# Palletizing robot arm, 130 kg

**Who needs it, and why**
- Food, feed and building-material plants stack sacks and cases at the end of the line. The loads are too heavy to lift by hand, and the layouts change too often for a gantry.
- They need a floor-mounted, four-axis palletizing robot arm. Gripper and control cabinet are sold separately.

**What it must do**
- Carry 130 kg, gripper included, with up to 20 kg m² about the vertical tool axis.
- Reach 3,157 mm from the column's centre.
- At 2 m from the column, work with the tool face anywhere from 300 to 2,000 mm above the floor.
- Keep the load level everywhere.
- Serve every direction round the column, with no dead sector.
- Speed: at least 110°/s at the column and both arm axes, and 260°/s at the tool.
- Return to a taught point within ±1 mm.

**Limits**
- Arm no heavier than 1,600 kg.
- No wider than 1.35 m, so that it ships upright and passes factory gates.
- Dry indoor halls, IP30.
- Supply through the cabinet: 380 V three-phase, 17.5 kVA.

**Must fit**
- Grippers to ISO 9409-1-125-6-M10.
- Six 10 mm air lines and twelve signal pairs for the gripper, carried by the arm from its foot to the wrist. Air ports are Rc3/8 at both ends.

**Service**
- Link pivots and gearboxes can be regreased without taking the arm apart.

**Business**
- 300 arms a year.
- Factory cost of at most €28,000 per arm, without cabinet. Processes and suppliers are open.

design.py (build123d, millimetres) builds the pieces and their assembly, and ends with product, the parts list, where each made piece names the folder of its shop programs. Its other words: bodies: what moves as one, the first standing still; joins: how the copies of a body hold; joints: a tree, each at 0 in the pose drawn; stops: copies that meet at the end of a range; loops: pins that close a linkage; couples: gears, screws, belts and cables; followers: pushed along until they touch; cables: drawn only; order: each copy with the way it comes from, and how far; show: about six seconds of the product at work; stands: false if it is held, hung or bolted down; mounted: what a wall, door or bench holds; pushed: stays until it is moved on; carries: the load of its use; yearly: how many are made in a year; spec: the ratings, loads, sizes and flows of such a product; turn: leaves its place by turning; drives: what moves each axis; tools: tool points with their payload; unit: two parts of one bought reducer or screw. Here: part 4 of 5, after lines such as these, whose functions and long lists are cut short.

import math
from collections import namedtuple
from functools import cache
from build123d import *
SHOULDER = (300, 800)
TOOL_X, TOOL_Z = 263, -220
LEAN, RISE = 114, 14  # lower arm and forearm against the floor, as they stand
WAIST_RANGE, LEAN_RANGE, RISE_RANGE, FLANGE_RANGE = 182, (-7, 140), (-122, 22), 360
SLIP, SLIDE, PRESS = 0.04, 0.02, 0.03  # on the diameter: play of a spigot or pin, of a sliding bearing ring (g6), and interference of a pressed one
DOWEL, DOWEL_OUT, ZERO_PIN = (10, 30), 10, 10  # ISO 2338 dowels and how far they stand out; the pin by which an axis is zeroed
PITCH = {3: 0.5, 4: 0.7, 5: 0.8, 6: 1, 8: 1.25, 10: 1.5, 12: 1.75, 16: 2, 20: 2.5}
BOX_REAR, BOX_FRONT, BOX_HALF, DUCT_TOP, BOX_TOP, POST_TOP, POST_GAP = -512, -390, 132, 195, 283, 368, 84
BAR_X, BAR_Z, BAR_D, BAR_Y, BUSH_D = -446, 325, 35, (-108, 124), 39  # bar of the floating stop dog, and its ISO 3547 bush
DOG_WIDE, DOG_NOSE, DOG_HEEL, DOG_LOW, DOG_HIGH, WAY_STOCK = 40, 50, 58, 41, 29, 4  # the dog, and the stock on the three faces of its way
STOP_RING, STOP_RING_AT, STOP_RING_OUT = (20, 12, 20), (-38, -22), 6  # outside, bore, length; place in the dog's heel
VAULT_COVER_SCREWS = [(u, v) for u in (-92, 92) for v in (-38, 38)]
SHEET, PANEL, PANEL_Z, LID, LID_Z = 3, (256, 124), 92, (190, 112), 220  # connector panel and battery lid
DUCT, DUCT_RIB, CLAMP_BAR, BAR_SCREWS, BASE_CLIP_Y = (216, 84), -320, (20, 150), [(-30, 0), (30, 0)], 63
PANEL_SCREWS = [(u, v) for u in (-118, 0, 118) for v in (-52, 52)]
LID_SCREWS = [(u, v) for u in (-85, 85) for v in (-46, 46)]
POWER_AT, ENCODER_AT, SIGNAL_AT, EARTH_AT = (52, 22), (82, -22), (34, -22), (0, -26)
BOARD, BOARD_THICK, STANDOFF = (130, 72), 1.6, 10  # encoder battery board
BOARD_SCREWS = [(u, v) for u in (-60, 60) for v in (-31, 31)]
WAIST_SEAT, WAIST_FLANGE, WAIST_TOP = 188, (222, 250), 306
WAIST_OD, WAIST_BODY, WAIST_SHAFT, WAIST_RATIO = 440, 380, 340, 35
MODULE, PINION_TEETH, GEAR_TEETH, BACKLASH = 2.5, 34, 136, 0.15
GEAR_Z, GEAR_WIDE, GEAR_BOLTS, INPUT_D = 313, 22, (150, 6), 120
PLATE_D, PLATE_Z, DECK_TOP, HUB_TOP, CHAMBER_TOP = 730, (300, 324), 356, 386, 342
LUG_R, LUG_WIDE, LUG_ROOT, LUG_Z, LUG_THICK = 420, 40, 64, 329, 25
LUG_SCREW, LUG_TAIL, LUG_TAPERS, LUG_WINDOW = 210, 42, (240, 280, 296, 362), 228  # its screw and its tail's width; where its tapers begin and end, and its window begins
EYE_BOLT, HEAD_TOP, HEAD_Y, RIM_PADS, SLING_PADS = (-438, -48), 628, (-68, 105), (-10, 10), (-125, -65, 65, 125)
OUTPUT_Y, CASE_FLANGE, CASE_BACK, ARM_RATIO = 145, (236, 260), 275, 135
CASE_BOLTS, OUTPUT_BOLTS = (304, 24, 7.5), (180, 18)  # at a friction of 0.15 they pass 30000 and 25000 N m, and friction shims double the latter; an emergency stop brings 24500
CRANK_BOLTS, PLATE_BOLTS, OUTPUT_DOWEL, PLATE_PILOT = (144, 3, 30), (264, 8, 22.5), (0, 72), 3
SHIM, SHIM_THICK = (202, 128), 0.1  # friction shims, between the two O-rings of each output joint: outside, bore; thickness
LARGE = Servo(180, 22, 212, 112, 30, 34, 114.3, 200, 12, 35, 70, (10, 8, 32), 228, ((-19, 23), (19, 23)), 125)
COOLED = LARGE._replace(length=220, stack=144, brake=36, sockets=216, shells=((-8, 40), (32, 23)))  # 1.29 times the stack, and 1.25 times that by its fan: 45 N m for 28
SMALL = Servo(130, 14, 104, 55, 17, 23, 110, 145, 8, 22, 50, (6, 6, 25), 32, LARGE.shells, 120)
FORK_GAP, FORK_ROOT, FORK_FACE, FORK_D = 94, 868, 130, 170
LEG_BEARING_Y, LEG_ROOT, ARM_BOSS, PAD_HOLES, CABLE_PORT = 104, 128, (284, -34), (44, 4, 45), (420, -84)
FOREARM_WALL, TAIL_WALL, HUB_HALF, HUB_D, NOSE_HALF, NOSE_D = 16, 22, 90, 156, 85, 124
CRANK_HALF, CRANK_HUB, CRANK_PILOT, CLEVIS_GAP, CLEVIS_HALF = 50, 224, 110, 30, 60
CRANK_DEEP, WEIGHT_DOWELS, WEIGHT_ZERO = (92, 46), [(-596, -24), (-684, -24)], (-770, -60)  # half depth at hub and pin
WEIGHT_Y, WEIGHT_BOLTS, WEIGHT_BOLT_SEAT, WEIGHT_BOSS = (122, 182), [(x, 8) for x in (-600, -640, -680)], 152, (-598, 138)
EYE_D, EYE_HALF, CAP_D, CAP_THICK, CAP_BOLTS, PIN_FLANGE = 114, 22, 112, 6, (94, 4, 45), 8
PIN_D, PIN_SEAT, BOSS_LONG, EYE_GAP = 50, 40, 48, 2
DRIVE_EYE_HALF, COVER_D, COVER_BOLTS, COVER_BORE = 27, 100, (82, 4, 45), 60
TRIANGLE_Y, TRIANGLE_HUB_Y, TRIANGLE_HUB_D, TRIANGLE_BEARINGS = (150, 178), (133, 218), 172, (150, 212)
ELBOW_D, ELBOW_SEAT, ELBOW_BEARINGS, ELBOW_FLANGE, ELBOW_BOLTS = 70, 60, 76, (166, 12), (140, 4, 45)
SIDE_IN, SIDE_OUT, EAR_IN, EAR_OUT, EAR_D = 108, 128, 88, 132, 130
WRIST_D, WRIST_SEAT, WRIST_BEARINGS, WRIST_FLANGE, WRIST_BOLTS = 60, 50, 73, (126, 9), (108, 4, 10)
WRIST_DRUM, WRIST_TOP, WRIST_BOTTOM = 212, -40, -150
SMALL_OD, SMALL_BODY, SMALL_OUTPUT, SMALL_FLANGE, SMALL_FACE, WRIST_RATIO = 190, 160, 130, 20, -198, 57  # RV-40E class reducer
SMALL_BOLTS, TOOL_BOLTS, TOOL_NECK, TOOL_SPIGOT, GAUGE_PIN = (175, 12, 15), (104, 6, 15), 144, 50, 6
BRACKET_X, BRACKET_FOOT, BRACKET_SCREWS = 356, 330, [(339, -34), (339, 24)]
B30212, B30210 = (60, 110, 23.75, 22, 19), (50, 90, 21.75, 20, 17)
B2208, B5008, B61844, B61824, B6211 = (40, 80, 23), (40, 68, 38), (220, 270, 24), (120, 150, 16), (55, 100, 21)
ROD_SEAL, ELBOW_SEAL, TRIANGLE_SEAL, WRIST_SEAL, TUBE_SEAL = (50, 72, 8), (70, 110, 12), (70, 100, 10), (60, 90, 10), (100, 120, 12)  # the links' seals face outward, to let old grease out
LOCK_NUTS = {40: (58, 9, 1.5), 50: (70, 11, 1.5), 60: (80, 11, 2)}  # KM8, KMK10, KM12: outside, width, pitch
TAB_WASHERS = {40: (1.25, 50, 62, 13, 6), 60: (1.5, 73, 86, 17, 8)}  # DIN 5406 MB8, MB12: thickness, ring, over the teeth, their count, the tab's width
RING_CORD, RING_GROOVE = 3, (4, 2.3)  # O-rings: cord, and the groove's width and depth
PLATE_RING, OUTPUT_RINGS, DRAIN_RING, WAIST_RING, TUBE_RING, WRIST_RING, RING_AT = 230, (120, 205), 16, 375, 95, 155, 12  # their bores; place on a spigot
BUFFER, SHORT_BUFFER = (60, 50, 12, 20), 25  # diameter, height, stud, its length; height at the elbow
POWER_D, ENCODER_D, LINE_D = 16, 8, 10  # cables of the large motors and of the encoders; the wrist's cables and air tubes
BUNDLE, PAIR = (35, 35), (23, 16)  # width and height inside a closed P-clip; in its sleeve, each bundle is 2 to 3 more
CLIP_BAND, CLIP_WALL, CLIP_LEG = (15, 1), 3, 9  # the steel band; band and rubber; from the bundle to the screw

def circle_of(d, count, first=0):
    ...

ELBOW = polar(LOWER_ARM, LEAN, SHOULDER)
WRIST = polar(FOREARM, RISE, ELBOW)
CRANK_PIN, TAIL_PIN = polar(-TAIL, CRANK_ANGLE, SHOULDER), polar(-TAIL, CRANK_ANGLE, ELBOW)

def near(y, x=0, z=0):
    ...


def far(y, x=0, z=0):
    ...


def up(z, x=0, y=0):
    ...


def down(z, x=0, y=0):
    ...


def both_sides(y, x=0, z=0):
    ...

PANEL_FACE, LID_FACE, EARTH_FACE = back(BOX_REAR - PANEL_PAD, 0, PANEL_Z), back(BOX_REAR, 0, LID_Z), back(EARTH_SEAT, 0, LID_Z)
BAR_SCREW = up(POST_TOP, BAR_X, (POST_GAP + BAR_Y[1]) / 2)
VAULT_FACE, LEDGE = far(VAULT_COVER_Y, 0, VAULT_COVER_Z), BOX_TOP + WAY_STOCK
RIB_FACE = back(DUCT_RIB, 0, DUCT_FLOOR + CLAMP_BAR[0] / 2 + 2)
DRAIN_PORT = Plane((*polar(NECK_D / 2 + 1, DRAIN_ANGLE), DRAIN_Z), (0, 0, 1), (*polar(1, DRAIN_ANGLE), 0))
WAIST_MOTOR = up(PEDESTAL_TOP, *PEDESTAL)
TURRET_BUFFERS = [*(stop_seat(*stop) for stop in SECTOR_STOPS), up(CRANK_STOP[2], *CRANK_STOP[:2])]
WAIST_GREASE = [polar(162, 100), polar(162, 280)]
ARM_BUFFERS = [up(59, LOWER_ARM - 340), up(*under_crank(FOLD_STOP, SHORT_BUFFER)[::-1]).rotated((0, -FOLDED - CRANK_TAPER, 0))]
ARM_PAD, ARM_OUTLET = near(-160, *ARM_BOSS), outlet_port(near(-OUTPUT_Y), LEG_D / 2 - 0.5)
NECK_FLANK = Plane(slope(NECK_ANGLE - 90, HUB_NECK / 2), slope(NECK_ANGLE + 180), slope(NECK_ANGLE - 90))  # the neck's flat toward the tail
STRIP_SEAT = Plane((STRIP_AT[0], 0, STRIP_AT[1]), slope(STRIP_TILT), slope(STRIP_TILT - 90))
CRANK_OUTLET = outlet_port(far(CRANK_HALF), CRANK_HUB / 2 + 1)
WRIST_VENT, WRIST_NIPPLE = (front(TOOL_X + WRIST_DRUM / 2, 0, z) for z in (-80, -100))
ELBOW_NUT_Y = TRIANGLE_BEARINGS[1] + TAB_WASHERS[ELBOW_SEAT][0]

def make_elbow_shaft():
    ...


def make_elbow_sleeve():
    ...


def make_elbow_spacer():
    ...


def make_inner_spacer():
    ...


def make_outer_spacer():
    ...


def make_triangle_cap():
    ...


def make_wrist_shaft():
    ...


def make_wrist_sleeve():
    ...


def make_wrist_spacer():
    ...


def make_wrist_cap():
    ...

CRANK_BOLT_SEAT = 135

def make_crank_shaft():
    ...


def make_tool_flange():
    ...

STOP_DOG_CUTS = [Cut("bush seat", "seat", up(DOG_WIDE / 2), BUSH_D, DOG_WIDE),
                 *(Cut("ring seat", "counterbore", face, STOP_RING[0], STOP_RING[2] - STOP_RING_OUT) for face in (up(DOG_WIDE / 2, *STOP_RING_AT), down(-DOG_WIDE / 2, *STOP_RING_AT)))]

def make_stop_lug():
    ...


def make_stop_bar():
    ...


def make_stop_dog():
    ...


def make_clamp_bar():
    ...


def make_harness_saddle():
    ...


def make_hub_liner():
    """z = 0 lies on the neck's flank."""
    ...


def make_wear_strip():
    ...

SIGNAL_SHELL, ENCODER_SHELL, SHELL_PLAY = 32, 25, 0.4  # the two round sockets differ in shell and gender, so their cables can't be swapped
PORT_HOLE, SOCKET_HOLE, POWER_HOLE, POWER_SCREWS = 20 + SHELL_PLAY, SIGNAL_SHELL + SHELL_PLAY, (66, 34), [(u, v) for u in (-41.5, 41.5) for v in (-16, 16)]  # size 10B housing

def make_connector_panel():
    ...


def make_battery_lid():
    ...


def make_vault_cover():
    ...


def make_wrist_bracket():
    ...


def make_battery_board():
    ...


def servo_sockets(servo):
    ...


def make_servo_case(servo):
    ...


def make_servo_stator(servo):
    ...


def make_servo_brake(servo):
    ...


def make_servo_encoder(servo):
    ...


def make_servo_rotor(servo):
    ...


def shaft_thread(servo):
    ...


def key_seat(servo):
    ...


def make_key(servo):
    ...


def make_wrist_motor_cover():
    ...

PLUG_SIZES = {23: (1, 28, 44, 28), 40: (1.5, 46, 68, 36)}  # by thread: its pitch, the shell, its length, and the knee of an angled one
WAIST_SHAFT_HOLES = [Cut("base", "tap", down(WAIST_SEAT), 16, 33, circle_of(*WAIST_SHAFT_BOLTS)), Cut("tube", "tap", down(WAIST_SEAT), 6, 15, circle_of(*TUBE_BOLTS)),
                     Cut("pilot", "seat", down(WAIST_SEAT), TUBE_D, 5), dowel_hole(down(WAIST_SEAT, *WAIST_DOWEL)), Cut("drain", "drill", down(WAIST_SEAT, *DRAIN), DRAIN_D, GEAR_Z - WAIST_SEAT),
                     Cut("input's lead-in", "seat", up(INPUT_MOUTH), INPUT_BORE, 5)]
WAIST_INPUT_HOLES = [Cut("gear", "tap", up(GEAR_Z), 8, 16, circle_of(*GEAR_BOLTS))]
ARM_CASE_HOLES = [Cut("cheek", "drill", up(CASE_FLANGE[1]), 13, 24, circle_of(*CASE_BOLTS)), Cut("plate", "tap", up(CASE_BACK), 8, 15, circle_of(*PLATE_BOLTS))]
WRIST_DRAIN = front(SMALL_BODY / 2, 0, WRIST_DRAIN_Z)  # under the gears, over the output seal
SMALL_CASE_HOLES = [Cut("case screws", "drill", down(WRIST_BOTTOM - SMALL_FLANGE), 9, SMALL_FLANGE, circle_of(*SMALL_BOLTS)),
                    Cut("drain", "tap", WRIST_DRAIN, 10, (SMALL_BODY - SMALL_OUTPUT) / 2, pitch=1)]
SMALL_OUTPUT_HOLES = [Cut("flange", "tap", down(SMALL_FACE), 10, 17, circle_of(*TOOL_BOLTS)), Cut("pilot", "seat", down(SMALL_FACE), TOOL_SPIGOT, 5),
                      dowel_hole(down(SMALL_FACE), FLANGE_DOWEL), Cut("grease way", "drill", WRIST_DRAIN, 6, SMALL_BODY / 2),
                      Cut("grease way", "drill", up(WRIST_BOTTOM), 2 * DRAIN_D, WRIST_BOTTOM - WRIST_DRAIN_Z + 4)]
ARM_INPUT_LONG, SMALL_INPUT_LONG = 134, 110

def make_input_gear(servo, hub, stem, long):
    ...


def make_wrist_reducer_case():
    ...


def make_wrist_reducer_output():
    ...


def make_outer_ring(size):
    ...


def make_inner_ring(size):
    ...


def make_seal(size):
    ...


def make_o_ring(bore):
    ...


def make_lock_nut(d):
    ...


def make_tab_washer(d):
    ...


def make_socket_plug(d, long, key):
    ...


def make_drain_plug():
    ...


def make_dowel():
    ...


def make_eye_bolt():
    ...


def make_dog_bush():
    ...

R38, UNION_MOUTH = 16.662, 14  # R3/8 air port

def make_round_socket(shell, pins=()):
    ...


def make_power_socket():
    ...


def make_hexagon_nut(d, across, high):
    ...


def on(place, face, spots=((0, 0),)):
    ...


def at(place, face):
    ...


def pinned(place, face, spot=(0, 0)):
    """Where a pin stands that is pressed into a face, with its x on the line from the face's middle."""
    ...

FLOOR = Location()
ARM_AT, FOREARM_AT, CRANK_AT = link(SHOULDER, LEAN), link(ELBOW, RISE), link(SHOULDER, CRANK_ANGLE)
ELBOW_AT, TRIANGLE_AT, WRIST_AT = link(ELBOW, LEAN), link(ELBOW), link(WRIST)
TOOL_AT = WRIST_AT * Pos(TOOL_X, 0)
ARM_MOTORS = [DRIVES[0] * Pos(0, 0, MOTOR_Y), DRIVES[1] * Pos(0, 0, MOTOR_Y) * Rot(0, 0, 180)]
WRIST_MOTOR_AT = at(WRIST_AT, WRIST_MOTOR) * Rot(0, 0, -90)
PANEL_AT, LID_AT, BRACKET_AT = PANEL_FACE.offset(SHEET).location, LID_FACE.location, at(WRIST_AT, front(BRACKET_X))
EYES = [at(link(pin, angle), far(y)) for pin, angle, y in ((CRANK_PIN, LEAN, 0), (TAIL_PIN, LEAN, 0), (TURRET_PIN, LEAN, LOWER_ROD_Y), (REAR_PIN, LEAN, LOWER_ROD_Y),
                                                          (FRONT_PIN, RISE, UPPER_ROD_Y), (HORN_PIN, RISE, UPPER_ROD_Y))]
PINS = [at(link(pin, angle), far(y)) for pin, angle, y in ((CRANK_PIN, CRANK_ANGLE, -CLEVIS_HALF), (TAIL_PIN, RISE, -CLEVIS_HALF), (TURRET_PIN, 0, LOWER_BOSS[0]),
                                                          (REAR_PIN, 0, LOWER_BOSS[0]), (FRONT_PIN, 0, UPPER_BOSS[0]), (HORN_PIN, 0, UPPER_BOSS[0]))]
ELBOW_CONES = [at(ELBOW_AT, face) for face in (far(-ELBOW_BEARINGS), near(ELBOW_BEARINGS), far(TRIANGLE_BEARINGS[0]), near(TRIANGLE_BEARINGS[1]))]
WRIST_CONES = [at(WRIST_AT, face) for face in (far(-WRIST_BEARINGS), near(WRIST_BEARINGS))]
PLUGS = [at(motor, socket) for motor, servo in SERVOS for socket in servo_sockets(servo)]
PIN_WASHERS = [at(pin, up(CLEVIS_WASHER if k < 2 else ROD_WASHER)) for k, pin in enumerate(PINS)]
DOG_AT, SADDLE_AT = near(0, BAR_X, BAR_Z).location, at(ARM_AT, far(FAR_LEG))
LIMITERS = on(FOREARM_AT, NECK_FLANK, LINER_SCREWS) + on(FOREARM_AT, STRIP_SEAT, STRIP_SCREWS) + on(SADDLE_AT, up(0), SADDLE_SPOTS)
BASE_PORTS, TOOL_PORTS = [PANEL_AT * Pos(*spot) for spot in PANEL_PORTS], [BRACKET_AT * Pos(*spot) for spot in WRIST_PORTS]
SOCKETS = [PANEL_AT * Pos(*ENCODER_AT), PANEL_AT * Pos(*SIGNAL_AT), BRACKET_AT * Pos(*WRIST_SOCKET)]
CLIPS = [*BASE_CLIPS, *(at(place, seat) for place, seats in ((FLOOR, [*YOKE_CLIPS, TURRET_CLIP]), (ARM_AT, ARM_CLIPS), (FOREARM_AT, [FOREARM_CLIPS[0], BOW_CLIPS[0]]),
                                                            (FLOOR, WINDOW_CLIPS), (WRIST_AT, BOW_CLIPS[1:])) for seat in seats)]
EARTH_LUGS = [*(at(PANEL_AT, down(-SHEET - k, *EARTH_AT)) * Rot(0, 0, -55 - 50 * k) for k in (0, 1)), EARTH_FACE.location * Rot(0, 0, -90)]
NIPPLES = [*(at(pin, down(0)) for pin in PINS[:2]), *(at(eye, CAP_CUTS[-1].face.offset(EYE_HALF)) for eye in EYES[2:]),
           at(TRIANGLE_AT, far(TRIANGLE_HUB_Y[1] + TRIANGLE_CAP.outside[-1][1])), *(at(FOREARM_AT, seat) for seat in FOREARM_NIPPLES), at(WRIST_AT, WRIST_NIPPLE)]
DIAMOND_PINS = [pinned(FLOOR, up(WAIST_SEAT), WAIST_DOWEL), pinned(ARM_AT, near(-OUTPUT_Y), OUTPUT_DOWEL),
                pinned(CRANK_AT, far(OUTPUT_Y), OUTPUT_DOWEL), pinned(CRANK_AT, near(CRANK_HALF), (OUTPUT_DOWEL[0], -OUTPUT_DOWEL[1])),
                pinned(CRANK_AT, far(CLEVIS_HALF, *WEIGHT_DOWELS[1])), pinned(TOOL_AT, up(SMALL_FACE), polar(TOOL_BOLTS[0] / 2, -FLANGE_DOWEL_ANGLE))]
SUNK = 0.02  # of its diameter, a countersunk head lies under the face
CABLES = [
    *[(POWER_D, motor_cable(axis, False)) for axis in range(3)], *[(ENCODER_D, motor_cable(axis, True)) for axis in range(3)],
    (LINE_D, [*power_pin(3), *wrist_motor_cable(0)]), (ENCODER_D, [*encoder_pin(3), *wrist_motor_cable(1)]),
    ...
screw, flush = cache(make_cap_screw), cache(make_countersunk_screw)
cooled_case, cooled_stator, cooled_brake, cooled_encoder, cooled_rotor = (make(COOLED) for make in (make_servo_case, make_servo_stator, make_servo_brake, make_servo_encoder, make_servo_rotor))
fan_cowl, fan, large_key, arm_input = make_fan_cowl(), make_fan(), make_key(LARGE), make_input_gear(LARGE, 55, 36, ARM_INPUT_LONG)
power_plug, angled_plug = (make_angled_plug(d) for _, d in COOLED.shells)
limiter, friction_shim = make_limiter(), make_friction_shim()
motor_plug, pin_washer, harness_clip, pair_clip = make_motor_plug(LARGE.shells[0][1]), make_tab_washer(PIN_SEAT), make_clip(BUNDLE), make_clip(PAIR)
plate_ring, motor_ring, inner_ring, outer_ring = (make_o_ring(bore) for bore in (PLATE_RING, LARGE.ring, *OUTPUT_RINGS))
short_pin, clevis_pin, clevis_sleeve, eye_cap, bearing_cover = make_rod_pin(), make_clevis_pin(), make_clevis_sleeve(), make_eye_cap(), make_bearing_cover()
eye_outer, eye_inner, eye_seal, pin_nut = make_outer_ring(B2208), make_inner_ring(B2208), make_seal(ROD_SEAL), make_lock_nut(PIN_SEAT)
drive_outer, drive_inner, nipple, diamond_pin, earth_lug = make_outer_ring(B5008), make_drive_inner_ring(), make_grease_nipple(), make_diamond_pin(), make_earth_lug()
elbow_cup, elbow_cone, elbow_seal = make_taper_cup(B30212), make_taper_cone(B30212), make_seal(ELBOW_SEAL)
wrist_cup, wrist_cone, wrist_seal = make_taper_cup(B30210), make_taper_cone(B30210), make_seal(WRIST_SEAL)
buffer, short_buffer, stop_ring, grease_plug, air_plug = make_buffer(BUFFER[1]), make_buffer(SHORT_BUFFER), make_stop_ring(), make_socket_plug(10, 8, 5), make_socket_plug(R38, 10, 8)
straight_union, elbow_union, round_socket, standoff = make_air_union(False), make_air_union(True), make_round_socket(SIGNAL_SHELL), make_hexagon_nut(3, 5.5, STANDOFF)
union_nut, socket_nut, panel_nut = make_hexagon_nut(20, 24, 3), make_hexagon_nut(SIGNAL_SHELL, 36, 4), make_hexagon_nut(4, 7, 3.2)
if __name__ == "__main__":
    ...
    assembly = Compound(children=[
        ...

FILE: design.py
        *[place * grease_plug for place in on(FLOOR, up(DECK_TOP), WAIST_GREASE) + [at(WRIST_AT, WRIST_VENT), DRAIN_PORT.location]],  # Grease plug
        *[place * grease_plug for place in (at(ARM_AT, ARM_OUTLET), at(CRANK_AT, CRANK_OUTLET))],  # Grease plug
        at(TOOL_AT, WRIST_DRAIN) * make_drain_plug(),  # Drain plug-1
        *[place * nipple for place in NIPPLES],  # Grease nipple
        pinned(CRANK_AT, far(CLEVIS_HALF, *WEIGHT_DOWELS[0])) * make_dowel(),  # Dowel-1
        *[place * diamond_pin for place in DIAMOND_PINS],  # Diamond pin
        *[motor * cooled_case for motor in ARM_MOTORS],  # Arm motor case
        *[motor * cooled_stator for motor in ARM_MOTORS],  # Arm motor stator
        *[motor * cooled_brake for motor in ARM_MOTORS],  # Arm motor brake
        *[motor * cooled_encoder for motor in ARM_MOTORS],  # Arm motor encoder
        *[motor * fan_cowl for motor in ARM_MOTORS],  # Arm motor cover
        *[motor * fan for motor in ARM_MOTORS],  # Arm motor fan
        *[motor * cooled_rotor for motor in ARM_MOTORS],  # Arm motor rotor
        at(CRANK_AT, far(0)) * make_crank_shaft(),  # Crank shaft-1
        *[place * screw(8, 100) for place in on(CRANK_AT, far(CRANK_BOLT_SEAT), circle_of(*CRANK_BOLTS))],  # Crank screw
        at(ARM_AT, far(LEG_BEARING_Y)) * make_outer_ring(B61844),  # Leg bearing outer-1
        at(ARM_AT, far(LEG_BEARING_Y)) * make_inner_ring(B61844),  # Leg bearing inner-1
        *[place * screw(16, 120) for place in on(CRANK_AT, far(WEIGHT_BOLT_SEAT), WEIGHT_BOLTS)],  # Counterweight screw

        at(ELBOW_AT, far(-FORK_FACE)) * make_elbow_shaft(),  # Elbow shaft-1
        *[place * flush(8, 25) for place in on(ELBOW_AT, near(8 * SUNK - FORK_FACE - ELBOW_FLANGE[1]), circle_of(*ELBOW_BOLTS))],  # Elbow flange screw
        *[place * elbow_cup for place in ELBOW_CONES],  # Elbow bearing outer
        *[place * elbow_cone for place in ELBOW_CONES],  # Elbow bearing inner
        *[at(ELBOW_AT, face) * elbow_seal for face in both_sides(HUB_HALF - ELBOW_SEAL[2])],  # Elbow seal
        at(ELBOW_AT, far(B30212[3] - ELBOW_BEARINGS)) * make_elbow_spacer(),  # Elbow spacer-1
        at(ELBOW_AT, far(ELBOW_BEARINGS)) * make_elbow_sleeve(),  # Elbow sleeve-1
        at(ELBOW_AT, far(TRIANGLE_BEARINGS[0] + B30212[3])) * make_inner_spacer(),  # Inner spacer-1
        at(ELBOW_AT, far(TRIANGLE_BEARINGS[0] + B30212[2])) * make_outer_spacer(),  # Outer spacer-1
        at(ELBOW_AT, near(TRIANGLE_HUB_Y[0] + TRIANGLE_SEAL[2])) * make_seal(TRIANGLE_SEAL),  # Triangle seal-1
        at(ELBOW_AT, far(TRIANGLE_BEARINGS[1])) * make_tab_washer(ELBOW_SEAT),  # Tab washer-1
        at(ELBOW_AT, far(ELBOW_NUT_Y)) * make_lock_nut(ELBOW_SEAT),  # Elbow nut-1
        at(TRIANGLE_AT, far(TRIANGLE_HUB_Y[1])) * make_triangle_cap(),  # Triangle cap-1
        at(TRIANGLE_AT, far(TRIANGLE_HUB_Y[1] - RING_GROOVE[1] / 2)) * inner_ring,  # Face O-ring-4

        at(WRIST_AT, far(-EAR_OUT)) * make_wrist_shaft(),  # Wrist shaft-1
        *[place * wrist_cup for place in WRIST_CONES],  # Wrist bearing outer
        *[place * wrist_cone for place in WRIST_CONES],  # Wrist bearing inner
        *[at(WRIST_AT, face) * wrist_seal for face in both_sides(NOSE_HALF - WRIST_SEAL[2])],  # Wrist seal
        at(WRIST_AT, far(B30210[3] - WRIST_BEARINGS)) * make_wrist_spacer(),  # Wrist spacer-1
        at(WRIST_AT, far(WRIST_BEARINGS)) * make_wrist_sleeve(),  # Wrist sleeve-1
        at(WRIST_AT, far(EAR_OUT + 1)) * make_lock_nut(WRIST_SEAT),  # Wrist nut-1
        at(WRIST_AT, far(EAR_OUT)) * make_wrist_cap(),  # Wrist cap-1

        *[at(eye, up(-B5008[2] / 2)) * drive_outer for eye in EYES[:2]],  # Drive bearing outer
        *[at(eye, up(-B5008[2] / 2)) * drive_inner for eye in EYES[:2]],  # Drive bearing inner
        *[at(eye, up(DRIVE_EYE_HALF - CAP_THICK)) * bearing_cover for eye in EYES[:2]],  # Bearing cover
        *[at(eye, up(-B2208[2] / 2)) * eye_outer for eye in EYES[2:]],  # Eye bearing outer
        *[at(eye, up(-B2208[2] / 2)) * eye_inner for eye in EYES[2:]],  # Eye bearing inner
        *[at(eye, down(ROD_SEAL[2] - EYE_HALF)) * eye_seal for eye in EYES[2:]],  # Eye seal
        *[at(eye, up(EYE_HALF)) * eye_cap for eye in EYES[2:]],  # Eye cap
        *[pin * clevis_pin for pin in PINS[:2]],  # Clevis pin
        *[at(eye, up(B5008[2] / 2)) * clevis_sleeve for eye in EYES[:2]],  # Clevis sleeve
        *[pin * short_pin for pin in PINS[2:]],  # Rod pin
        *[place * pin_washer for place in PIN_WASHERS],  # Pin washer
        *[at(place, up(TAB_WASHERS[PIN_SEAT][0])) * pin_nut for place in PIN_WASHERS],  # Pin nut
        *[place * flush(6, 20) for eye in EYES[:2] for place in on(eye, up(DRIVE_EYE_HALF - 6 * SUNK), circle_of(*COVER_BOLTS))],  # Cap screw
        *[place * flush(6, 20) for eye in EYES[2:] for place in on(eye, up(EYE_HALF + CAP_THICK - 6 * SUNK), circle_of(*CAP_BOLTS))],  # Cap screw
        *[place * flush(6, 20) for pin in PINS for place in on(pin, down(6 * SUNK - PIN_FLANGE), circle_of(*CAP_BOLTS))],  # Cap screw
        *[place * flush(6, 20) for place in on(TRIANGLE_AT, far(TRIANGLE_HUB_Y[1] + CAP_THICK - 6 * SUNK), circle_of(*ELBOW_BOLTS))],  # Cap screw
        *[place * flush(6, 20) for side in both_sides(EAR_OUT + WRIST_FLANGE[1] - 6 * SUNK) for place in on(WRIST_AT, side, circle_of(*WRIST_BOLTS))],  # Cap screw

        TOOL_AT * make_wrist_reducer_case(),  # Wrist reducer case-1
        TOOL_AT * make_wrist_reducer_output(),  # Wrist reducer output-1
        at(TOOL_AT, up(WRIST_BOTTOM + RING_AT)) * make_o_ring(WRIST_RING),  # Wrist O-ring-1
        at(WRIST_MOTOR_AT, up(-RING_GROOVE[1] / 2)) * inner_ring,  # Face O-ring-5
        WRIST_MOTOR_AT * make_input_gear(SMALL, 38, 26, SMALL_INPUT_LONG),  # Wrist input gear-1
        at(WRIST_MOTOR_AT, down(-SMALL_INPUT_LONG)) * screw(6, 70),  # Wrist input screw-1
        *[place * screw(8, 35) for place in on(TOOL_AT, down(WRIST_BOTTOM - SMALL_FLANGE), circle_of(*SMALL_BOLTS))],  # Wrist case screw
        at(TOOL_AT, up(TOOL_Z)) * make_tool_flange(),  # Tool flange-1
        *[place * screw(10, 25) for place in on(TOOL_AT, down(TOOL_Z + 11), circle_of(*TOOL_BOLTS))],  # Tool flange screw
        WRIST_MOTOR_AT * make_servo_case(SMALL),  # Wrist motor case-1
        WRIST_MOTOR_AT * make_servo_stator(SMALL),  # Wrist motor stator-1
        WRIST_MOTOR_AT * make_servo_brake(SMALL),  # Wrist motor brake-1
        WRIST_MOTOR_AT * make_servo_encoder(SMALL),  # Wrist motor encoder-1
        WRIST_MOTOR_AT * make_wrist_motor_cover(),  # Wrist motor cover-1
        WRIST_MOTOR_AT * make_servo_rotor(SMALL),  # Wrist motor rotor-1
        WRIST_MOTOR_AT * key_seat(SMALL) * make_key(SMALL),  # Wrist motor key-1
        *[place * screw(8, 30) for place in on(WRIST_MOTOR_AT, up(SMALL.flange), circle_of(SMALL.circle, 4, 45))],  # Wrist motor screw

        at(FLOOR, far(BAR_Y[0], BAR_X, BAR_Z)) * make_stop_bar(),  # Stop bar-1
        DOG_AT * make_stop_dog(),  # Stop dog-1
        DOG_AT * make_dog_bush(),  # Dog bush-1
        *[at(DOG_AT, seat.face) * stop_ring for seat in STOP_DOG_CUTS[1:]],  # Stop ring
        Pos(0, 0, LUG_Z) * make_stop_lug(),  # Stop lug-1
        Pos(LUG_SCREW, 0, LUG_Z + LUG_THICK) * screw(12, 45),  # Lug screw-1
        at(FLOOR, BAR_SCREW.offset(BAR_Z + (BAR_D - SLIP) / 2 + 25 - POST_TOP)) * make_socket_plug(8, 25, 4),  # Set screw-1
        *[seat.location * buffer for seat in TURRET_BUFFERS],  # Buffer
        *[at(ARM_AT, seat) * short_buffer for seat in ARM_BUFFERS],  # Elbow buffer
        Pos(*EYE_BOLT, HEAD_TOP) * Rot(0, 0, 20) * make_eye_bolt(),  # Lifting eye-1

        PANEL_FACE.location * make_connector_panel(),  # Connector panel-1
        LID_AT * make_battery_lid(),  # Battery lid-1
        WRIST_AT * make_wrist_bracket(),  # Wrist bracket-1
        *[place * screw(6, 12) for place in on(PANEL_AT, up(0), PANEL_SCREWS) + on(LID_AT, up(SHEET), LID_SCREWS) + on(WRIST_AT, up(WRIST_TOP + SHEET), BRACKET_SCREWS)],  # Sheet screw
        at(LID_AT, down(-STANDOFF)) * make_battery_board(),  # Battery board-1
        *[place * standoff for place in on(LID_AT, down(0), BOARD_SCREWS)],  # Standoff
        *[place * screw(3, 6) for place in on(LID_AT, up(SHEET), BOARD_SCREWS) + on(LID_AT, down(-STANDOFF - BOARD_THICK), BOARD_SCREWS)],  # Board screw
        PANEL_AT * Pos(*POWER_AT) * make_power_socket(),  # Power socket-1
        *[place * screw(4, 12) for place in on(PANEL_AT, up(4, *POWER_AT), POWER_SCREWS)],  # Socket screw
        *[place * panel_nut for place in on(PANEL_AT, down(-SHEET, *POWER_AT), POWER_SCREWS)],  # Panel nut
        SOCKETS[0] * make_round_socket(ENCODER_SHELL, [(0, 0), *circle_of(6, 6), *circle_of(12, 12)]),  # Encoder socket-1
        SOCKETS[0] * make_hexagon_nut(ENCODER_SHELL, 30, 3.5),  # Encoder nut-1
        *[place * round_socket for place in SOCKETS[1:]],  # Round socket
        *[place * straight_union for place in BASE_PORTS],  # Air union
        *[place * elbow_union for place in TOOL_PORTS],  # Air elbow
        *[at(place, up(UNION_MOUTH)) * air_plug for place in BASE_PORTS + TOOL_PORTS],  # Air plug
        *[place * motor_plug for place in PLUGS[:2] + PLUGS[6:]],  # Motor plug
        *[place * power_plug for place in PLUGS[2:6:2]],  # Power plug
        *[place * angled_plug for place in PLUGS[3:6:2]],  # Angled plug
        *[place * union_nut for place in BASE_PORTS + TOOL_PORTS],  # Union nut
        *[place * socket_nut for place in SOCKETS[1:]],  # Socket nut
        PANEL_AT * Pos(*EARTH_AT) * screw(6, 16),  # Earth stud-1
        at(PANEL_AT, down(-SHEET - 2, *EARTH_AT)) * make_hexagon_nut(6, 10, 5.2),  # Earth nut-1
        *[place * earth_lug for place in EARTH_LUGS],  # Earth lug
        EARTH_FACE.offset(1).location * screw(6, 12),  # Sheet screw-15
        VAULT_FACE.location * make_vault_cover(),  # Vault cover-1
        *[place * screw(6, 12) for place in on(FLOOR, VAULT_FACE.offset(SHEET), VAULT_COVER_SCREWS)],  # Sheet screw
        SADDLE_AT * make_harness_saddle(),  # Harness saddle-1
        at(FOREARM_AT, NECK_FLANK) * make_hub_liner(),  # Hub liner-1
        at(FOREARM_AT, STRIP_SEAT) * make_wear_strip(),  # Wear strip-1
        *[place * limiter for place in LIMITERS],  # Limiter sleeve
        *[at(place, up(SHEET)) * screw(6, 12) for place in LIMITERS],  # Sheet screw
        *[place * harness_clip for place in CLIPS[:-3]],  # Harness clip
        *[place * pair_clip for place in CLIPS[-3:-1]],  # Pair clip
        CLIPS[-1] * harness_clip,  # Harness clip-11
        *[at(place, up(2 * CLIP_BAND[1])) * screw(6, 12) for place in CLIPS],  # Sheet screw
        RIB_FACE.location * make_clamp_bar(),  # Clamp bar-1
        *[place * screw(6, 30) for place in on(FLOOR, RIB_FACE.offset(CLAMP_BAR[0]), BAR_SCREWS)],  # Bar screw
    ])


def copies(name, count, first=1):
    return [f"{name}-{k}" for k in range(first, first + count)]


def batch(name, size, k):
    """The k-th set of screws."""
    return copies(name, size, size * (k - 1) + 1)


def one(*names, k=1):
    return [f"{name}-{k}" for name in names]


def thread(male, d, pitch, z0, z1):
    return [{"male": male, "d": d, "pitch": pitch, "from": [0, 0, z0], "to": [0, 0, z1]}]


def tapped(cuts):
    return [{"male": False, "d": c.d, "pitch": c.pitch or PITCH[c.d], "from": c.face.from_local_coords((*spot, 0)), "to": c.face.from_local_coords((*spot, -c.depth))}
            for c in cuts if c.kind == "tap" for spot in c.spots]


def made(name, material, finish):
    return {name: {"folder": name.lower().replace(" ", "_"), "material": material, "finish": finish}}


def bought(name, material, finish, grams, threads=None):
    return {"bought": name, "material": material, "finish": finish, "grams": grams, **({"threads": threads} if threads else {})}


def motor(name, sold_as, servo, kg, paint, cover_paint):
    sockets = [{"male": True, "d": d, "pitch": PLUG_SIZES[d][0], "from": s.origin, "to": s.offset(12).origin} for s, (_, d) in zip(servo_sockets(servo), servo.shells)]
    return {f"{name} case": bought(sold_as, "aluminium", paint, 220 * kg, sockets), f"{name} stator": bought(sold_as, "electrical steel, copper", "copper", 380 * kg),
            f"{name} brake": bought(sold_as, "steel", "zinc steel", 120 * kg), f"{name} encoder": bought(sold_as, "plastic", "black plastic", 10 * kg),
            f"{name} cover": bought(sold_as, "aluminium", cover_paint, 40 * kg), f"{name} rotor": bought(sold_as, "steel", STEEL, 230 * kg, tapped(shaft_thread(servo)))}


def bearing(name, sold_as, grams):
    return {f"{name} {ring}": bought(sold_as, "bearing steel 100Cr6", "ground steel", round(share * grams)) for ring, share in (("outer", 0.34), ("inner", 0.66))}


def seal(size, grams):
    return bought("rotary shaft seal {} x {} x {}, type A, nbr".format(*size), "rubber", "black rubber", grams)


def stator_of(name, k=1):
    return [f"{name} {part}-{k}" for part in ("case", "stator", "brake", "encoder", "cover", *["fan"] * (name == "Arm motor"))]


def rings_of(name, k=1):
    return one(f"{name} outer", f"{name} inner", k=k)


def hinge(name, parent, child, point, axis=(0, -1, 0), **more):
    return {"name": name, "type": "hinge", "on": parent, "moves": child, "at": point if len(point) == 3 else [point[0], 0, point[1]], "axis": axis, **more}


def put(names, way=None, travel=60):
    return {"put": [names] if isinstance(names, str) else names, **({"from": way, "travel": travel} if way else {})}


def group(name, steps, way=None, travel=60):
    return [{"group": name, "steps": steps}, put("@" + name, way, travel)]

def rod_steps(rod, first):
    return [put(rod), *(step for k in (first, first + 1) for step in (put(f"Eye seal-{k}", NEAR), put(rings_of("Eye bearing", k), FAR)))]


def pin_steps(k):
    return [put(PIN_NAMES[k - 1], NEAR, 220), put(batch("Cap screw", 4, k + 6), NEAR, 30)]


def rod_parts(first):
    return [name for k in (first, first + 1) for name in (*one("Eye bearing outer", "Eye seal", "Eye cap", k=k), *batch("Cap screw", 4, k + 2), f"Grease nipple-{k + 2}")]


def pin_parts(k):
    return [PIN_NAMES[k - 1], *one("Pin washer", "Pin nut", k=k), *batch("Cap screw", 4, k + 6),
            *(one("Drive bearing inner", "Clevis sleeve", "Grease nipple", k=k) if k < 3 else [f"Eye bearing inner-{k - 2}"])]


def clip_parts(*numbers):
    return [name for k in numbers for name in (CLIP_NAMES[k - 1], f"Sheet screw-{k + 26}")]


def clip_steps(*numbers):
    return [put(name, CLIPS[k - 1].z_axis.direction) for k in numbers for name in clip_parts(k)]


def inner_clip_steps(k, to_opening):
    """A clip inside a link comes through an opening beside its seat; its screw goes straight in."""
    (clip, screw), out = clip_parts(k), CLIPS[k - 1].z_axis.direction
    return [{"put": [clip], "path": [out * 2, to_opening, out * 120]}, put(screw, out, 120)]


def guide_group(name, count, first):
    return {"group": name, "steps": [put(one(name)), put(copies("Limiter sleeve", count, first), LIMITERS[first - 1].z_axis.direction, 80)]}


def arm_drive_steps(k, way):
    return [*group(f"arm reducer {k}", [put(one("Arm reducer case", "Arm reducer output", k=k)), put(one("Face O-ring", "Output O-ring", k=k), [-v for v in way])], way, 200),
            put(batch("Case screw", CASE_BOLTS[1], k), way, 80), put(OUTPUT_SCREWS[k - 1], way, 280),
            *group(f"motor plate {k}", [put(f"Motor plate-{k}"), put(f"Plate O-ring-{k}", [-v for v in way]), put(batch("Grease plug", 2, k), way)], way),
            put(batch("Plate screw", 8, k), way), put(f"Motor O-ring-{k + 1}", way),
            *group(f"arm motor {k}", [put(stator_of("Arm motor", k) + [f"Arm motor rotor-{k}"]), put(f"Motor key-{k + 1}", ARM_MOTORS[k - 1].x_axis.direction),
                                      put(f"Arm input gear-{k}", [-v for v in way], 90), put(f"Input screw-{k}", [-v for v in way], 100)], way, 200),
            put(batch("Motor screw", 4, k + 1), way, 300)]


ORANGE, STEEL, BLACK = "#fa5a32 paint", "bright steel", "blackened steel"
NEAR, FAR, ABOVE, BELOW, BEHIND, AHEAD = [0, -1, 0], [0, 1, 0], [0, 0, 1], [0, 0, -1], [-1, 0, 0], [1, 0, 0]
ALONG_ARM = ARM_AT.x_axis.direction
PIN_NAMES = copies("Clevis pin", 2) + copies("Rod pin", 4)
CLIP_NAMES = [*copies("Harness clip", 10), *copies("Pair clip", 2), "Harness clip-11"]
OUTPUT_SCREWS = [copies(name, OUTPUT_BOLTS[1]) for name in ("Output screw", "Through screw")]
RODS = one("Drive rod", "Lower levelling rod", "Upper levelling rod")
ARM_SERVO = "AC servo motor 400 V 7 kW, cooled by a 24 V fan through slits 2.2 mm wide, 45 N m at 24 A and 1500 rpm, top speed 3000 rpm, oil-sealed, 24 V brake, absolute encoder, PTC thermal protector"
WAIST_REDUCER = "hollow RV cycloidal reducer, 320C class, 35 to 1, 3136 N m, with main bearings"
ARM_REDUCER = "RV cycloidal reducer, 500N class, 135 to 1, 4900 N m, with main bearings and input gear"
WRIST_REDUCER = "RV cycloidal reducer, 40E class, 57 to 1, 412 N m, with main bearings, input gear and drain port"
UNION_THREADS = thread(False, R38, 1.337, UNION_MOUTH, UNION_MOUTH - 10.5) + thread(True, 20, 1.5, -SHEET, UNION_MOUTH)
DOG_TRAVEL = POST_GAP - STOP_RING_OUT - DOG_WIDE / 2

product = {
    "name": "Four-axis palletizing robot, 130 kg",
    "yearly": 300,
    "pieces": {
        **{k: v for name in ("Base", "Turret", "Lower arm", "Crank", "Drive rod", "Lower levelling rod", "Triangle") for k, v in made(name, "ductile iron", ORANGE).items()},
        **{k: v for name in ("Forearm", "Upper levelling rod", "Wrist housing") for k, v in made(name, "aluminium A356", ORANGE).items()},
        **made("Counterweight", "cast iron", ORANGE),
        **{k: v for name in ("Elbow shaft", "Wrist shaft", "Clevis pin", "Rod pin") for k, v in made(name, "alloy steel 42CrMo4", ORANGE).items()},
        **{k: v for name in ("Motor plate", "Triangle cap", "Wrist cap", "Bearing cover", "Eye cap", "Stop dog", "Crank shaft") for k, v in made(name, "steel C45", ORANGE).items()},
        **{k: v for name in ("Elbow spacer", "Elbow sleeve", "Inner spacer", "Outer spacer", "Wrist spacer", "Wrist sleeve", "Clevis sleeve", "Cable tube", "Input spacer", "Clamp bar")
           for k, v in made(name, "steel C45", BLACK).items()},
        **made("Tool flange", "steel C45", "nickel"), **made("Stop bar", "alloy steel 42CrMo4", BLACK),
        **made("Waist pinion", "alloy steel 42CrMo4", STEEL), **made("Centre gear", "alloy steel 42CrMo4", STEEL),
        **{k: v for name in ("Cable guard", "Connector panel", "Battery lid", "Wrist bracket", "Vault cover") for k, v in made(name, "steel DC01", ORANGE).items()},
        **made("Harness yoke", "mild steel S235", ORANGE), **made("Battery board", "FR4", "green"), **made("Stop lug", "structural steel S355", ORANGE),
        **made("Harness saddle", "PA6", "#e8552e plastic"), **made("Hub liner", "PA12", "#e8552e plastic"), **made("Wear strip", "acetal (POM)", "black plastic"),
        **motor("Waist motor", "AC servo motor 400 V 4.5 kW, 28 N m at 16 A and 1500 rpm, top speed 3000 rpm, oil-sealed, 24 V brake, absolute encoder, PTC thermal protector", LARGE, 26, "#202022 paint", "#202022 paint"),
        **motor("Arm motor", ARM_SERVO, COOLED, 32, "#38383c paint", "#626264 paint"), "Arm motor fan": bought(ARM_SERVO, "plastic", "black plastic", 250),
        **motor("Wrist motor", "AC servo motor 400 V 2 kW, 9 N m at 5 A and 2000 rpm, top speed 3000 rpm, oil-sealed, 24 V brake, absolute encoder, PTC thermal protector", SMALL, 9, "#7c7c7a paint", "#7c7c7a paint"),
        "Waist reducer case": bought(WAIST_REDUCER, "steel", ORANGE, 27000),
        "Waist reducer shaft": bought(WAIST_REDUCER, "steel", STEEL, 49000, tapped(WAIST_SHAFT_HOLES)),
        "Waist reducer input": bought(WAIST_REDUCER, "steel", STEEL, 4000, tapped(WAIST_INPUT_HOLES)),
        "Arm reducer case": bought(ARM_REDUCER, "steel", ORANGE, 24000, tapped(ARM_CASE_HOLES)),
        "Arm reducer output": bought(ARM_REDUCER, "steel", STEEL, 32000),
        "Arm input gear": bought(ARM_REDUCER, "steel", STEEL, 1200),
        "Wrist reducer case": bought(WRIST_REDUCER, "steel", ORANGE, 4000, tapped(SMALL_CASE_HOLES)),
        "Wrist reducer output": bought(WRIST_REDUCER, "steel", BLACK, 5000, tapped(SMALL_OUTPUT_HOLES)),
        "Wrist input gear": bought(WRIST_REDUCER, "steel", STEEL, 500),
        **bearing("Elbow bearing", "single-row tapered roller bearing ISO 355 3EB060 (30212), class P5", 880), **bearing("Wrist bearing", "single-row tapered roller bearing ISO 355 3DB050 (30210), class P5", 540),
        **bearing("Eye bearing", "full-complement cylindrical roller bearing NUP 2208 V, 40 x 80 x 23", 530), **bearing("Leg bearing", "sealed ball bearing 61844-2RS, 220 x 270 x 24", 3000),
        **bearing("Drive bearing", "sealed double-row full-complement cylindrical roller bearing SL04 5008-PP, 40 x 68 x 38", 560),
        **bearing("Input bearing", "ball bearing 61824, 120 x 150 x 16", 620), **bearing("Pinion bearing", "sealed ball bearing 6211-2RS, 55 x 100 x 21", 610),
        "Eye seal": seal(ROD_SEAL, 37), "Elbow seal": seal(ELBOW_SEAL, 110), "Triangle seal": seal(TRIANGLE_SEAL, 75), "Wrist seal": seal(WRIST_SEAL, 65), "Tube seal": seal(TUBE_SEAL, 80),
        **{f"{name} O-ring": {"bought": f"ORING {bore}x{RING_CORD}"} for name, bore in (
            ("Plate", PLATE_RING), ("Motor", LARGE.ring), *zip(("Face", "Output"), OUTPUT_RINGS), ("Drain", DRAIN_RING), ("Waist", WAIST_RING), ("Tube", TUBE_RING), ("Wrist", WRIST_RING))},
        "Edge grommet": bought("grommet strip, U section for a 5 mm edge, nbr, 300 long", "rubber", "black rubber", 14),
        **{name: bought(sold_as, "steel", STEEL, grams, thread(False, d, LOCK_NUTS[d][2], 0, LOCK_NUTS[d][1])) for name, sold_as, d, grams in (
            ("Pin nut", "slotted nut KM8, M40x1.5", PIN_SEAT, 85), ("Wrist nut", "self-locking slotted nut KMK10, M50x1.5", WRIST_SEAT, 150),
            ("Elbow nut", "slotted nut KM12, M60x2", ELBOW_SEAT, 170))},
        "Motor key": bought("parallel key DIN6885 A 10 x 8 x 32, steel C45", "steel C45", STEEL, 19),
        "Wrist motor key": bought("parallel key DIN6885 A 6 x 6 x 25, steel C45", "steel C45", STEEL, 7),
        "Tab washer": bought("tab washer MB12", "steel", STEEL, 25), "Pin washer": bought("tab washer MB8", "steel", STEEL, 12),
        "Dowel": {"bought": "ISO2338 {}x{}".format(*DOWEL)},
        "Diamond pin": bought("hardened diamond locating pin without collar, shank 10 m6 x 20, head 10 e8 x 10", "steel", "ground steel", 16),
        "Friction shim": bought("friction shim, steel foil with diamonds set in nickel, {} x {} x {}, holes to drawing".format(*SHIM, SHIM_THICK), "steel", "nickel", 11),
        "Grease nipple": bought("cone grease nipple DIN 71412 A with M6 taper thread, 7 across flats", "zinc steel", "zinc steel", 3.1, thread(True, 6, 1, 0, -5.5)),
        "Dog bush": bought("PTFE-lined dry bush ISO 3547, bore 35, for a 39 H7 seat, 40 long", "mild steel strip with sintered bronze and PTFE lining", STEEL, 70),
        "Limiter sleeve": bought("split compression limiter sleeve for M6, 8 x 3", "spring steel", "zinc steel", 0.4),
        "Earth lug": bought("tinned ring cable lug DIN 46234 6-6", "copper", "zinc steel", 2.5),
        # Cap screws from M8 are class 12.9 on degreased faces, and all are set with thread locker
        **{name: {"bought": f"ISO4762 {size}", "finish": finish} for name, size, finish in (
            ("Waist case screw", "M16x55", ORANGE), ("Waist shaft screw", "M16x80", BLACK), ("Gear screw", "M8x25", BLACK), ("Tube screw", "M6x20", BLACK),
            ("Sheet screw", "M6x12", BLACK), ("Pinion screw", "M8x50", BLACK), ("Motor screw", "M12x35", BLACK), ("Input screw", "M8x80", BLACK),
            ("Case screw", "M12x45", BLACK), ("Output screw", "M16x140", BLACK), ("Plate screw", "M8x25", ORANGE), ("Crank screw", "M8x100", BLACK),
            ("Through screw", "M16x240", BLACK), ("Wrist motor screw", "M8x30", BLACK), ("Bar screw", "M6x30", BLACK), ("Lug screw", "M12x45", BLACK), ("Yoke screw", "M6x16", BLACK),
            ("Counterweight screw", "M16x120", BLACK), ("Wrist input screw", "M6x70", BLACK), ("Wrist case screw", "M8x35", ORANGE),
            ("Tool flange screw", "M10x25", BLACK), ("Board screw", "M3x6", "zinc steel"), ("Socket screw", "M4x12", "zinc steel"))},
        "Cap screw": {"bought": "ISO10642 M6x20", "finish": ORANGE}, "Elbow flange screw": {"bought": "ISO10642 M8x25", "finish": ORANGE}, "Set screw": {"bought": "ISO4026 M8x25"},
        "Grease plug": bought("taper screw plug DIN906 M10x1, steel, hexagon socket 5", "mild steel S235", ORANGE, 4, thread(True, 10, 1, 0, -8)),
        "Drain plug": bought("taper screw plug DIN909 M10x1, steel, hexagon head 7", "mild steel S235", ORANGE, 6, thread(True, 10, 1, 0, -7)),
        "Air plug": bought("taper screw plug DIN906 R3/8, steel, hexagon socket 8", "mild steel S235", BLACK, 14, thread(True, R38, 1.337, 0, -10)),
        "Air union": bought("bulkhead union, Rc3/8 to 10 mm push-in", "brass", "nickel", 48, UNION_THREADS),
        "Air elbow": bought("bulkhead elbow, Rc3/8 to 10 mm push-in", "brass", ORANGE, 56, UNION_THREADS),
        "Lifting eye": bought("eye bolt DIN580 M20, 1200 kg, steel C15E, zinc-plated", "forged steel C15E", ORANGE, 419, thread(True, 20, 2.5, 0, -30)),
        **{name: bought(f"polyurethane stop buffer {BUFFER[0]} x {high}, 90 Shore A, with M{BUFFER[2]} stud", "rubber", "black rubber", grams, thread(True, BUFFER[2], PITCH[BUFFER[2]], 0, -BUFFER[3]))
           for name, high, grams in (("Buffer", BUFFER[1], 220), ("Elbow buffer", SHORT_BUFFER, 140))},
        "Stop ring": bought("polyurethane ring buffer 12 x 20 x 20", "rubber", "black rubber", 5),
        "Standoff": bought("brass spacer pillar, 10 long, tapped M3 right through", "brass", "brass", 1.8, thread(False, 3, 0.5, 0, STANDOFF)),
        "Union nut": bought("hex lock nut M20x1.5, 24 across flats, 3 high", "brass", ORANGE, 5, thread(False, 20, 1.5, 0, 3)),
        "Socket nut": bought("hex lock nut M32x1.5, 36 across flats, 4 high", "brass", ORANGE, 11, thread(False, 32, 1.5, 0, 4)),
        "Encoder nut": bought("hex lock nut M25x1.5, 30 across flats, 3.5 high", "brass", ORANGE, 8, thread(False, ENCODER_SHELL, 1.5, 0, 3.5)),
        **{name: bought(f"rubber-lined loop clamp DIN 3016-1, closing to {d} mm, one M6 hole", "zinc steel", "zinc steel", grams)
           for name, d, grams in (("Harness clip", BUNDLE[0], 24), ("Pair clip", 20, 17))},
        "Earth stud": {"bought": "ISO4762 M6x16"}, "Earth nut": {"bought": "ISO4032 M6"}, "Panel nut": {"bought": "ISO4032 M4"},
        "Power socket": bought("rectangular panel connector size 10B, 9 x 40 A and 12 x 16 A continuous, with earth, 690 V", "aluminium", "grey paint", 190),
        "Round socket": bought("round panel socket, 31 female contacts, 5 A, keyed", "aluminium", "dark grey paint", 50, thread(True, SIGNAL_SHELL, 1.5, -SHEET, 14)),
        "Encoder socket": bought("round panel connector, 19 male pins, 3 A, keyed, screened", "aluminium", "dark grey paint", 32, thread(True, ENCODER_SHELL, 1.5, -SHEET, 14)),
        "Power plug": bought("keyed right-angle cable plug M40 with cable gland, 630 V 70 A continuous, 3 + earth + 4", "zinc", "#4a4a4c paint", 380, thread(False, 40, 1.5, 1, 13)),
        # Of each pair of motor plugs, the encoder's has a signal insert in the same shell
        "Motor plug": bought("keyed round cable plug M23 with cable gland, 630 V 30 A continuous", "zinc", "#4a4a4c paint", 90, thread(False, 23, 1, 1, 13)),
        "Angled plug": bought("keyed right-angle signal plug M23 with cable gland, 12 contacts", "zinc", "#4a4a4c paint", 140, thread(False, 23, 1, 1, 13)),
    },
    "bodies": {
        "base": ["Base-1"],
        "turret": [*one("Turret", "Waist reducer case", "Input bearing outer", "Pinion bearing outer", "Tube seal", "Cable guard", "Lifting eye"), *copies("Waist case screw", 16),
                   *copies("Sheet screw", 2), *stator_of("Waist motor"), *stator_of("Arm motor"), *stator_of("Arm motor", 2), *copies("Motor screw", 12),
                   *copies("Arm reducer case", 2), *copies("Case screw", 2 * CASE_BOLTS[1]), *copies("Motor plate", 2), *copies("Plate O-ring", 2), *copies("Plate screw", 16),
                   "Waist O-ring-1", *copies("Motor O-ring", 3), *copies("Grease plug", 6), *copies("Buffer", 3), *copies("Motor plug", 2), *copies("Angled plug", 2), *copies("Power plug", 2),
                   *one("Stop lug", "Lug screw", "Harness yoke"), *copies("Yoke screw", 2), *clip_parts(3, 4, 5, 11, 12), *pin_parts(3)],
        "centre gear": [*one("Centre gear", "Waist reducer input", "Input spacer", "Input bearing inner"), *copies("Gear screw", 6)],
        "waist rotor": one("Waist motor rotor", "Waist pinion", "Motor key", "Pinion screw", "Pinion bearing inner"),
        "shoulder rotor": [*one("Arm motor rotor", "Arm input gear", "Input screw"), "Motor key-2"],
        "elbow rotor": [*one("Arm motor rotor", "Arm input gear", "Input screw", k=2), "Motor key-3"],
        "lower arm": [*one("Lower arm", "Arm reducer output", "Friction shim", "Face O-ring", "Output O-ring", "Leg bearing outer", "Elbow shaft", "Elbow spacer", "Elbow sleeve", "Inner spacer", "Tab washer", "Elbow nut"),
                      *OUTPUT_SCREWS[0], *copies("Elbow flange screw", 4), *copies("Elbow bearing inner", 4), *copies("Elbow buffer", 2), "Diamond pin-2", "Grease plug-9",
                      "Harness saddle-1", *copies("Limiter sleeve", 3, 5), *copies("Sheet screw", 3, 24), *clip_parts(6, 7, 8)],
        "crank": [*one("Crank", "Counterweight", "Crank shaft", "Leg bearing inner"), "Arm reducer output-2", *copies("Face O-ring", 2, 2), *copies("Output O-ring", 2, 2), *copies("Friction shim", 2, 2),
                  *OUTPUT_SCREWS[1], "Dowel-1", *copies("Diamond pin", 3, 3), *copies("Crank screw", 3), *copies("Counterweight screw", 3), "Grease plug-10", *pin_parts(1)],
        "forearm": ["Forearm-1", *copies("Elbow bearing outer", 2), *copies("Elbow seal", 2), *copies("Wrist bearing outer", 2), *copies("Wrist seal", 2), *pin_parts(2),
                    *copies("Grease nipple", 2, 8), *one("Hub liner", "Wear strip"), *copies("Limiter sleeve", 4), *copies("Sheet screw", 4, 20), *clip_parts(9, 10)],
        "drive rod": [RODS[0], *copies("Drive bearing outer", 2), *copies("Bearing cover", 2), *copies("Cap screw", 8)],
        "lower rod": [RODS[1], *rod_parts(1)], "upper rod": [RODS[2], *rod_parts(3)],
        "triangle": [*one("Triangle", "Outer spacer", "Triangle seal", "Triangle cap"), "Face O-ring-4", "Grease nipple-7", *copies("Elbow bearing outer", 2, 3),
                     *batch("Cap screw", 4, 13), *pin_parts(4), *pin_parts(5)],
        "wrist": [*one("Wrist housing", "Wrist shaft", "Wrist spacer", "Wrist sleeve", "Wrist nut", "Wrist cap", "Wrist reducer case", "Wrist bracket"), *copies("Wrist bearing inner", 2),
                  *copies("Cap screw", 8, 53), *copies("Wrist case screw", 12), *stator_of("Wrist motor"), *copies("Wrist motor screw", 4), *copies("Sheet screw", 2, 13),
                  "Grease plug-7", "Grease nipple-10", "Drain plug-1", *clip_parts(13), *one("Round socket", "Socket nut", k=2), *copies("Air elbow", 6), *copies("Union nut", 6, 7),
                  *copies("Air plug", 6, 7), *copies("Motor plug", 2, 3), "Wrist O-ring-1", "Face O-ring-5", *pin_parts(6)],
        "flange": [*one("Tool flange", "Wrist reducer output"), *copies("Tool flange screw", 6), "Diamond pin-6"],
        "flange rotor": one("Wrist motor rotor", "Wrist input gear", "Wrist input screw", "Wrist motor key"),
        "dog": [*one("Stop dog", "Dog bush"), *copies("Stop ring", 2)],
    },
    "joins": [
        *[[f"{part}-{k + 1}", RODS[1 + k // 2], "press"] for k in range(4) for part in ("Eye seal", "Eye bearing outer")],
        *[[name, RODS[0], "press"] for name in copies("Drive bearing outer", 2)], ["Dog bush-1", "Stop dog-1", "press"],
        *[[*pair, "press"] for pair in zip(copies("Diamond pin", 6), one("Base", "Lower arm", "Crank shaft", "Crank shaft", "Crank", "Tool flange"))], ["Dowel-1", "Crank-1", "press"],
        *[[f"{part}-{k}", "Forearm-1", "press"] for k in (1, 2) for part in ("Elbow seal", "Wrist seal", "Elbow bearing outer", "Wrist bearing outer")],
        *[[name, "Triangle-1", "press"] for name in ("Triangle seal-1", *copies("Elbow bearing outer", 2, 3))],
        ["Tube seal-1", "Turret-1", "press"], ["Edge grommet-1", "Cable tube-1", "press"],
        ["Input bearing inner-1", "Waist reducer input-1", "press"], ["Pinion bearing inner-1", "Waist pinion-1", "press"],
        ["Leg bearing outer-1", "Lower arm-1", "press"],
        *[[name, "Stop dog-1", "press"] for name in copies("Stop ring", 2)],
        *[[*pair, "press"] for pair in zip(copies("Limiter sleeve", 7), 2 * one("Hub liner") + 2 * one("Wear strip") + 3 * one("Harness saddle"))],
    ],
    # The controller keeps the angle inside the elbow within ELBOW_RANGE: each arm axis has its whole range with the other at "after"
    "joints": [
        hinge("waist", "base", "turret", (0, 0, WAIST_FLANGE[1]), ABOVE, range=[-WAIST_RANGE, WAIST_RANGE]),
        hinge("shoulder", "turret", "lower arm", SHOULDER, FAR, range=[LEAN - LEAN_RANGE[1], LEAN - LEAN_RANGE[0]], after={"elbow": 32}),
        hinge("elbow", "turret", "crank", SHOULDER, FAR, range=[RISE - RISE_RANGE[1], RISE - RISE_RANGE[0]], after={"shoulder": 80}),
        hinge("forearm pivot", "lower arm", "forearm", ELBOW),
        hinge("drive rod pivot", "crank", "drive rod", CRANK_PIN),
        hinge("triangle pivot", "lower arm", "triangle", (ELBOW[0], sum(TRIANGLE_BEARINGS) / 2, ELBOW[1])),
        hinge("lower rod pivot", "turret", "lower rod", tuple(EYES[2].position)),
        hinge("upper rod pivot", "triangle", "upper rod", tuple(EYES[4].position)),
        hinge("wrist pivot", "forearm", "wrist", WRIST),
        hinge("flange", "wrist", "flange", tuple(at(TOOL_AT, up(SMALL_FACE)).position), ABOVE, range=[-FLANGE_RANGE, FLANGE_RANGE]),
        hinge("centre gear", "turret", "centre gear", (0, 0, GEAR_Z), ABOVE),
        hinge("waist rotor", "turret", "waist rotor", tuple(WAIST_MOTOR.origin), ABOVE),
        hinge("shoulder rotor", "turret", "shoulder rotor", tuple(ARM_MOTORS[0].position), FAR),
        hinge("elbow rotor", "turret", "elbow rotor", tuple(ARM_MOTORS[1].position), FAR),
        hinge("flange rotor", "wrist", "flange rotor", tuple(WRIST_MOTOR_AT.position), ABOVE),
        {"name": "stop dog", "type": "slide", "on": "base", "moves": "dog", "at": [BAR_X, 0, BAR_Z], "axis": FAR, "range": [-DOG_TRAVEL, DOG_TRAVEL]},
    ],
    "loops": [{"between": pair, "at": EYES[k].position, "axis": FAR} for pair, k in ((["drive rod", "forearm"], 1), (["lower rod", "triangle"], 3), (["upper rod", "wrist"], 5))],
    # The five stud buffers are met about a degree past the controller's limits, so they are not among the stops
    "stops": [{"joint": "stop dog", "at": way * DOG_TRAVEL, "between": [f"Stop ring-{k}", "Base-1"]} for k, way in ((1, -1), (2, 1))],
    "followers": [{"joint": "stop dog", "between": ["Stop dog-1", "Stop lug-1"], "pushed": True}],
    "couples": [
        {"follows": "centre gear", "drive": "waist", "ratio": -WAIST_RATIO, "between": one("Waist reducer input", "Waist reducer shaft"), "unit": True},
        {"follows": "waist rotor", "drive": "centre gear", "ratio": -GEAR_TEETH / PINION_TEETH, "between": one("Waist pinion", "Centre gear")},
        {"follows": "shoulder rotor", "drive": "shoulder", "ratio": ARM_RATIO, "between": one("Arm input gear", "Arm reducer output"), "unit": True},
        {"follows": "elbow rotor", "drive": "elbow", "ratio": ARM_RATIO, "between": one("Arm input gear", "Arm reducer output", k=2), "unit": True},
        {"follows": "flange rotor", "drive": "flange", "ratio": WRIST_RATIO, "between": one("Wrist input gear", "Wrist reducer output"), "unit": True},
    ],
    # Torques are the reducers' limits. At full reach the payload and the arm ask 4560 N m of the shoulder, 42 N m at its motor at 80 % efficiency, and 2030 N m of the elbow,
    # whose drive stands on the turret. The waist needs 5400 N m at 2.2 rad/s2. Its main bearings allow a tilting moment of 20580 N m: at full reach they carry 9700 at rest,
    # 17200 as the shoulder speeds up at 7 rad/s2, and 16900 as the elbow does at 8. Together these two get their full rates out to 2.3 m of reach,
    # falling to 4.9 and 5.6 rad/s2 at full reach, which makes 20000 N m at most. While the waist swings, its centrifugal moment (up to 6400) counts toward these 20000.
    # Fully folded, the drive rod carries 22 kN at rest and 61 kN as the elbow speeds up; its bearings' static rating is 120 kN.
    "drives": [
        {"joint": "waist", "by": one("Waist motor stator", "Waist motor rotor"), "rated": 3130, "peak": 7840, "speed": 128, "brake": True},
        {"joint": "shoulder", "by": one("Arm motor stator", "Arm motor rotor"), "rated": 4900, "peak": 12000, "speed": 131, "brake": True},
        {"joint": "elbow", "by": one("Arm motor stator", "Arm motor rotor", k=2), "rated": 4900, "peak": 12000, "speed": 131, "brake": True},
        {"joint": "flange", "by": one("Wrist motor stator", "Wrist motor rotor"), "rated": 410, "peak": 1020, "speed": 297, "brake": True},
    ],
    "tools": [{"on": "Tool flange-1", "at": at(TOOL_AT, up(TOOL_Z)).position, "payload_kg": 130}],
    # Supply: the cabinet (380 V three-phase, 17.5 kVA) holds the four servo drives, the 24 V brake supply and the two-channel stop circuit,
    # which opens the drives' contactors and drops the brakes. Its cables plug into the rear panel.
    #   400 V drive 1, 16 A (40 A peak), and brake 1, 24 V 1 A: power socket, cable 1 (4 x 4 mm2 + 4 x 1), waist motor: 1.75 N m/A, back-EMF 316 V at top speed
    #   400 V drives 2 and 3, 24 A (60 A peak) each, and brakes 2 and 3, 24 V 1.2 A: power socket, cables 2 and 3 (4 x 4 mm2 + 4 x 1), shoulder and elbow motors: 1.88 N m/A, 334 V
    #   24 V 0.5 A for each of their two fans, from the cabinet's fan output: power socket, the second pair of cables 2 and 3
    #   400 V drive 4, 5 A (13 A peak), and brake 4, 24 V 0.7 A: power socket, cable 7 (4 x 1 mm2 + 2 x 0.5), wrist motor
    #   5 V 0.2 A and data for each encoder, from its drive: encoder socket, cables 4, 5, 6 and 8
    #   3.6 V 0.4 mA backup for the encoders: battery board, cable 16, encoder socket
    #   24 V 2 A and twelve signal pairs for the gripper: signal socket, cable 9, wrist socket. Air, 6 bar: lines 10 to 15. Earth: wire 17 to the panel's stud,
    #   wire 18 on to a bare seat in the base; the motor cables are screened, and their earth cores bond turret and wrist through the motors' bare flanges
    # Cables 1 to 6 up to the yoke, and 7 to 15 up to the wrist, lie in one wear sleeve each, which the clips squeeze, with a rubber filler round the middle cable.
    # Nothing holds them between the clamp bar and the yoke's tips: the tube only guides them, and the bend under it gives the length that the waist's twist draws up.
    # All are robot lines for 360 degrees of twist a metre and a moving radius of 7.5 diameters; they are listed bare
    "cables": [{"d": d, "finish": "#e8552e rubber" if d == LINE_D else "black rubber", "through": way} for d, way in CABLES],
    "order": [
        *group("waist", [
            put("Turret-1"), put("Tube seal-1", ABOVE), put(copies("Grease plug", 2, 5), ABOVE), put("Stop lug-1", AHEAD, 200), put("Lug screw-1", ABOVE),
            *group("waist reducer", [put(one("Waist reducer case", "Waist reducer shaft")),
                                     # The input stands on the press's anvil while its bearing goes on; then it is lowered into the reducer and turned into mesh
                                     *group("waist input", [put("Waist reducer input-1"), put("Centre gear-1", ABOVE, 80), put(copies("Gear screw", 6), ABOVE),
                                                            put("Input spacer-1", ABOVE), put(rings_of("Input bearing"), ABOVE)], ABOVE, 100),
                                     put("Waist O-ring-1", ABOVE, 120), *group("cable tube", [put("Cable tube-1"), put("Tube O-ring-1", ABOVE, 220)], BELOW, 230),
                                     put(copies("Tube screw", 4), BELOW)], BELOW, 200),
            put(copies("Waist case screw", 16), BELOW, 80),
            *group("base", [put("Base-1"), put(one("Diamond pin", "Drain O-ring"), ABOVE), put("Grease plug-8", DRAIN_PORT.z_dir)], BELOW, 250), put(copies("Waist shaft screw", 16), BELOW, 240)]),
        {"put": ["Cable guard-1"], "path": [[0, 0, 10], [60, 45, 0], [0, 0, 700]]}, put("Edge grommet-1", ABOVE, 100), put("Harness yoke-1", ABOVE, 100), put(copies("Yoke screw", 2) + copies("Sheet screw", 2), ABOVE, 100),
        put("Buffer-3", ABOVE, 30), put("Lifting eye-1", ABOVE), *clip_steps(3, 4, 5, 11, 12), *pin_steps(3),
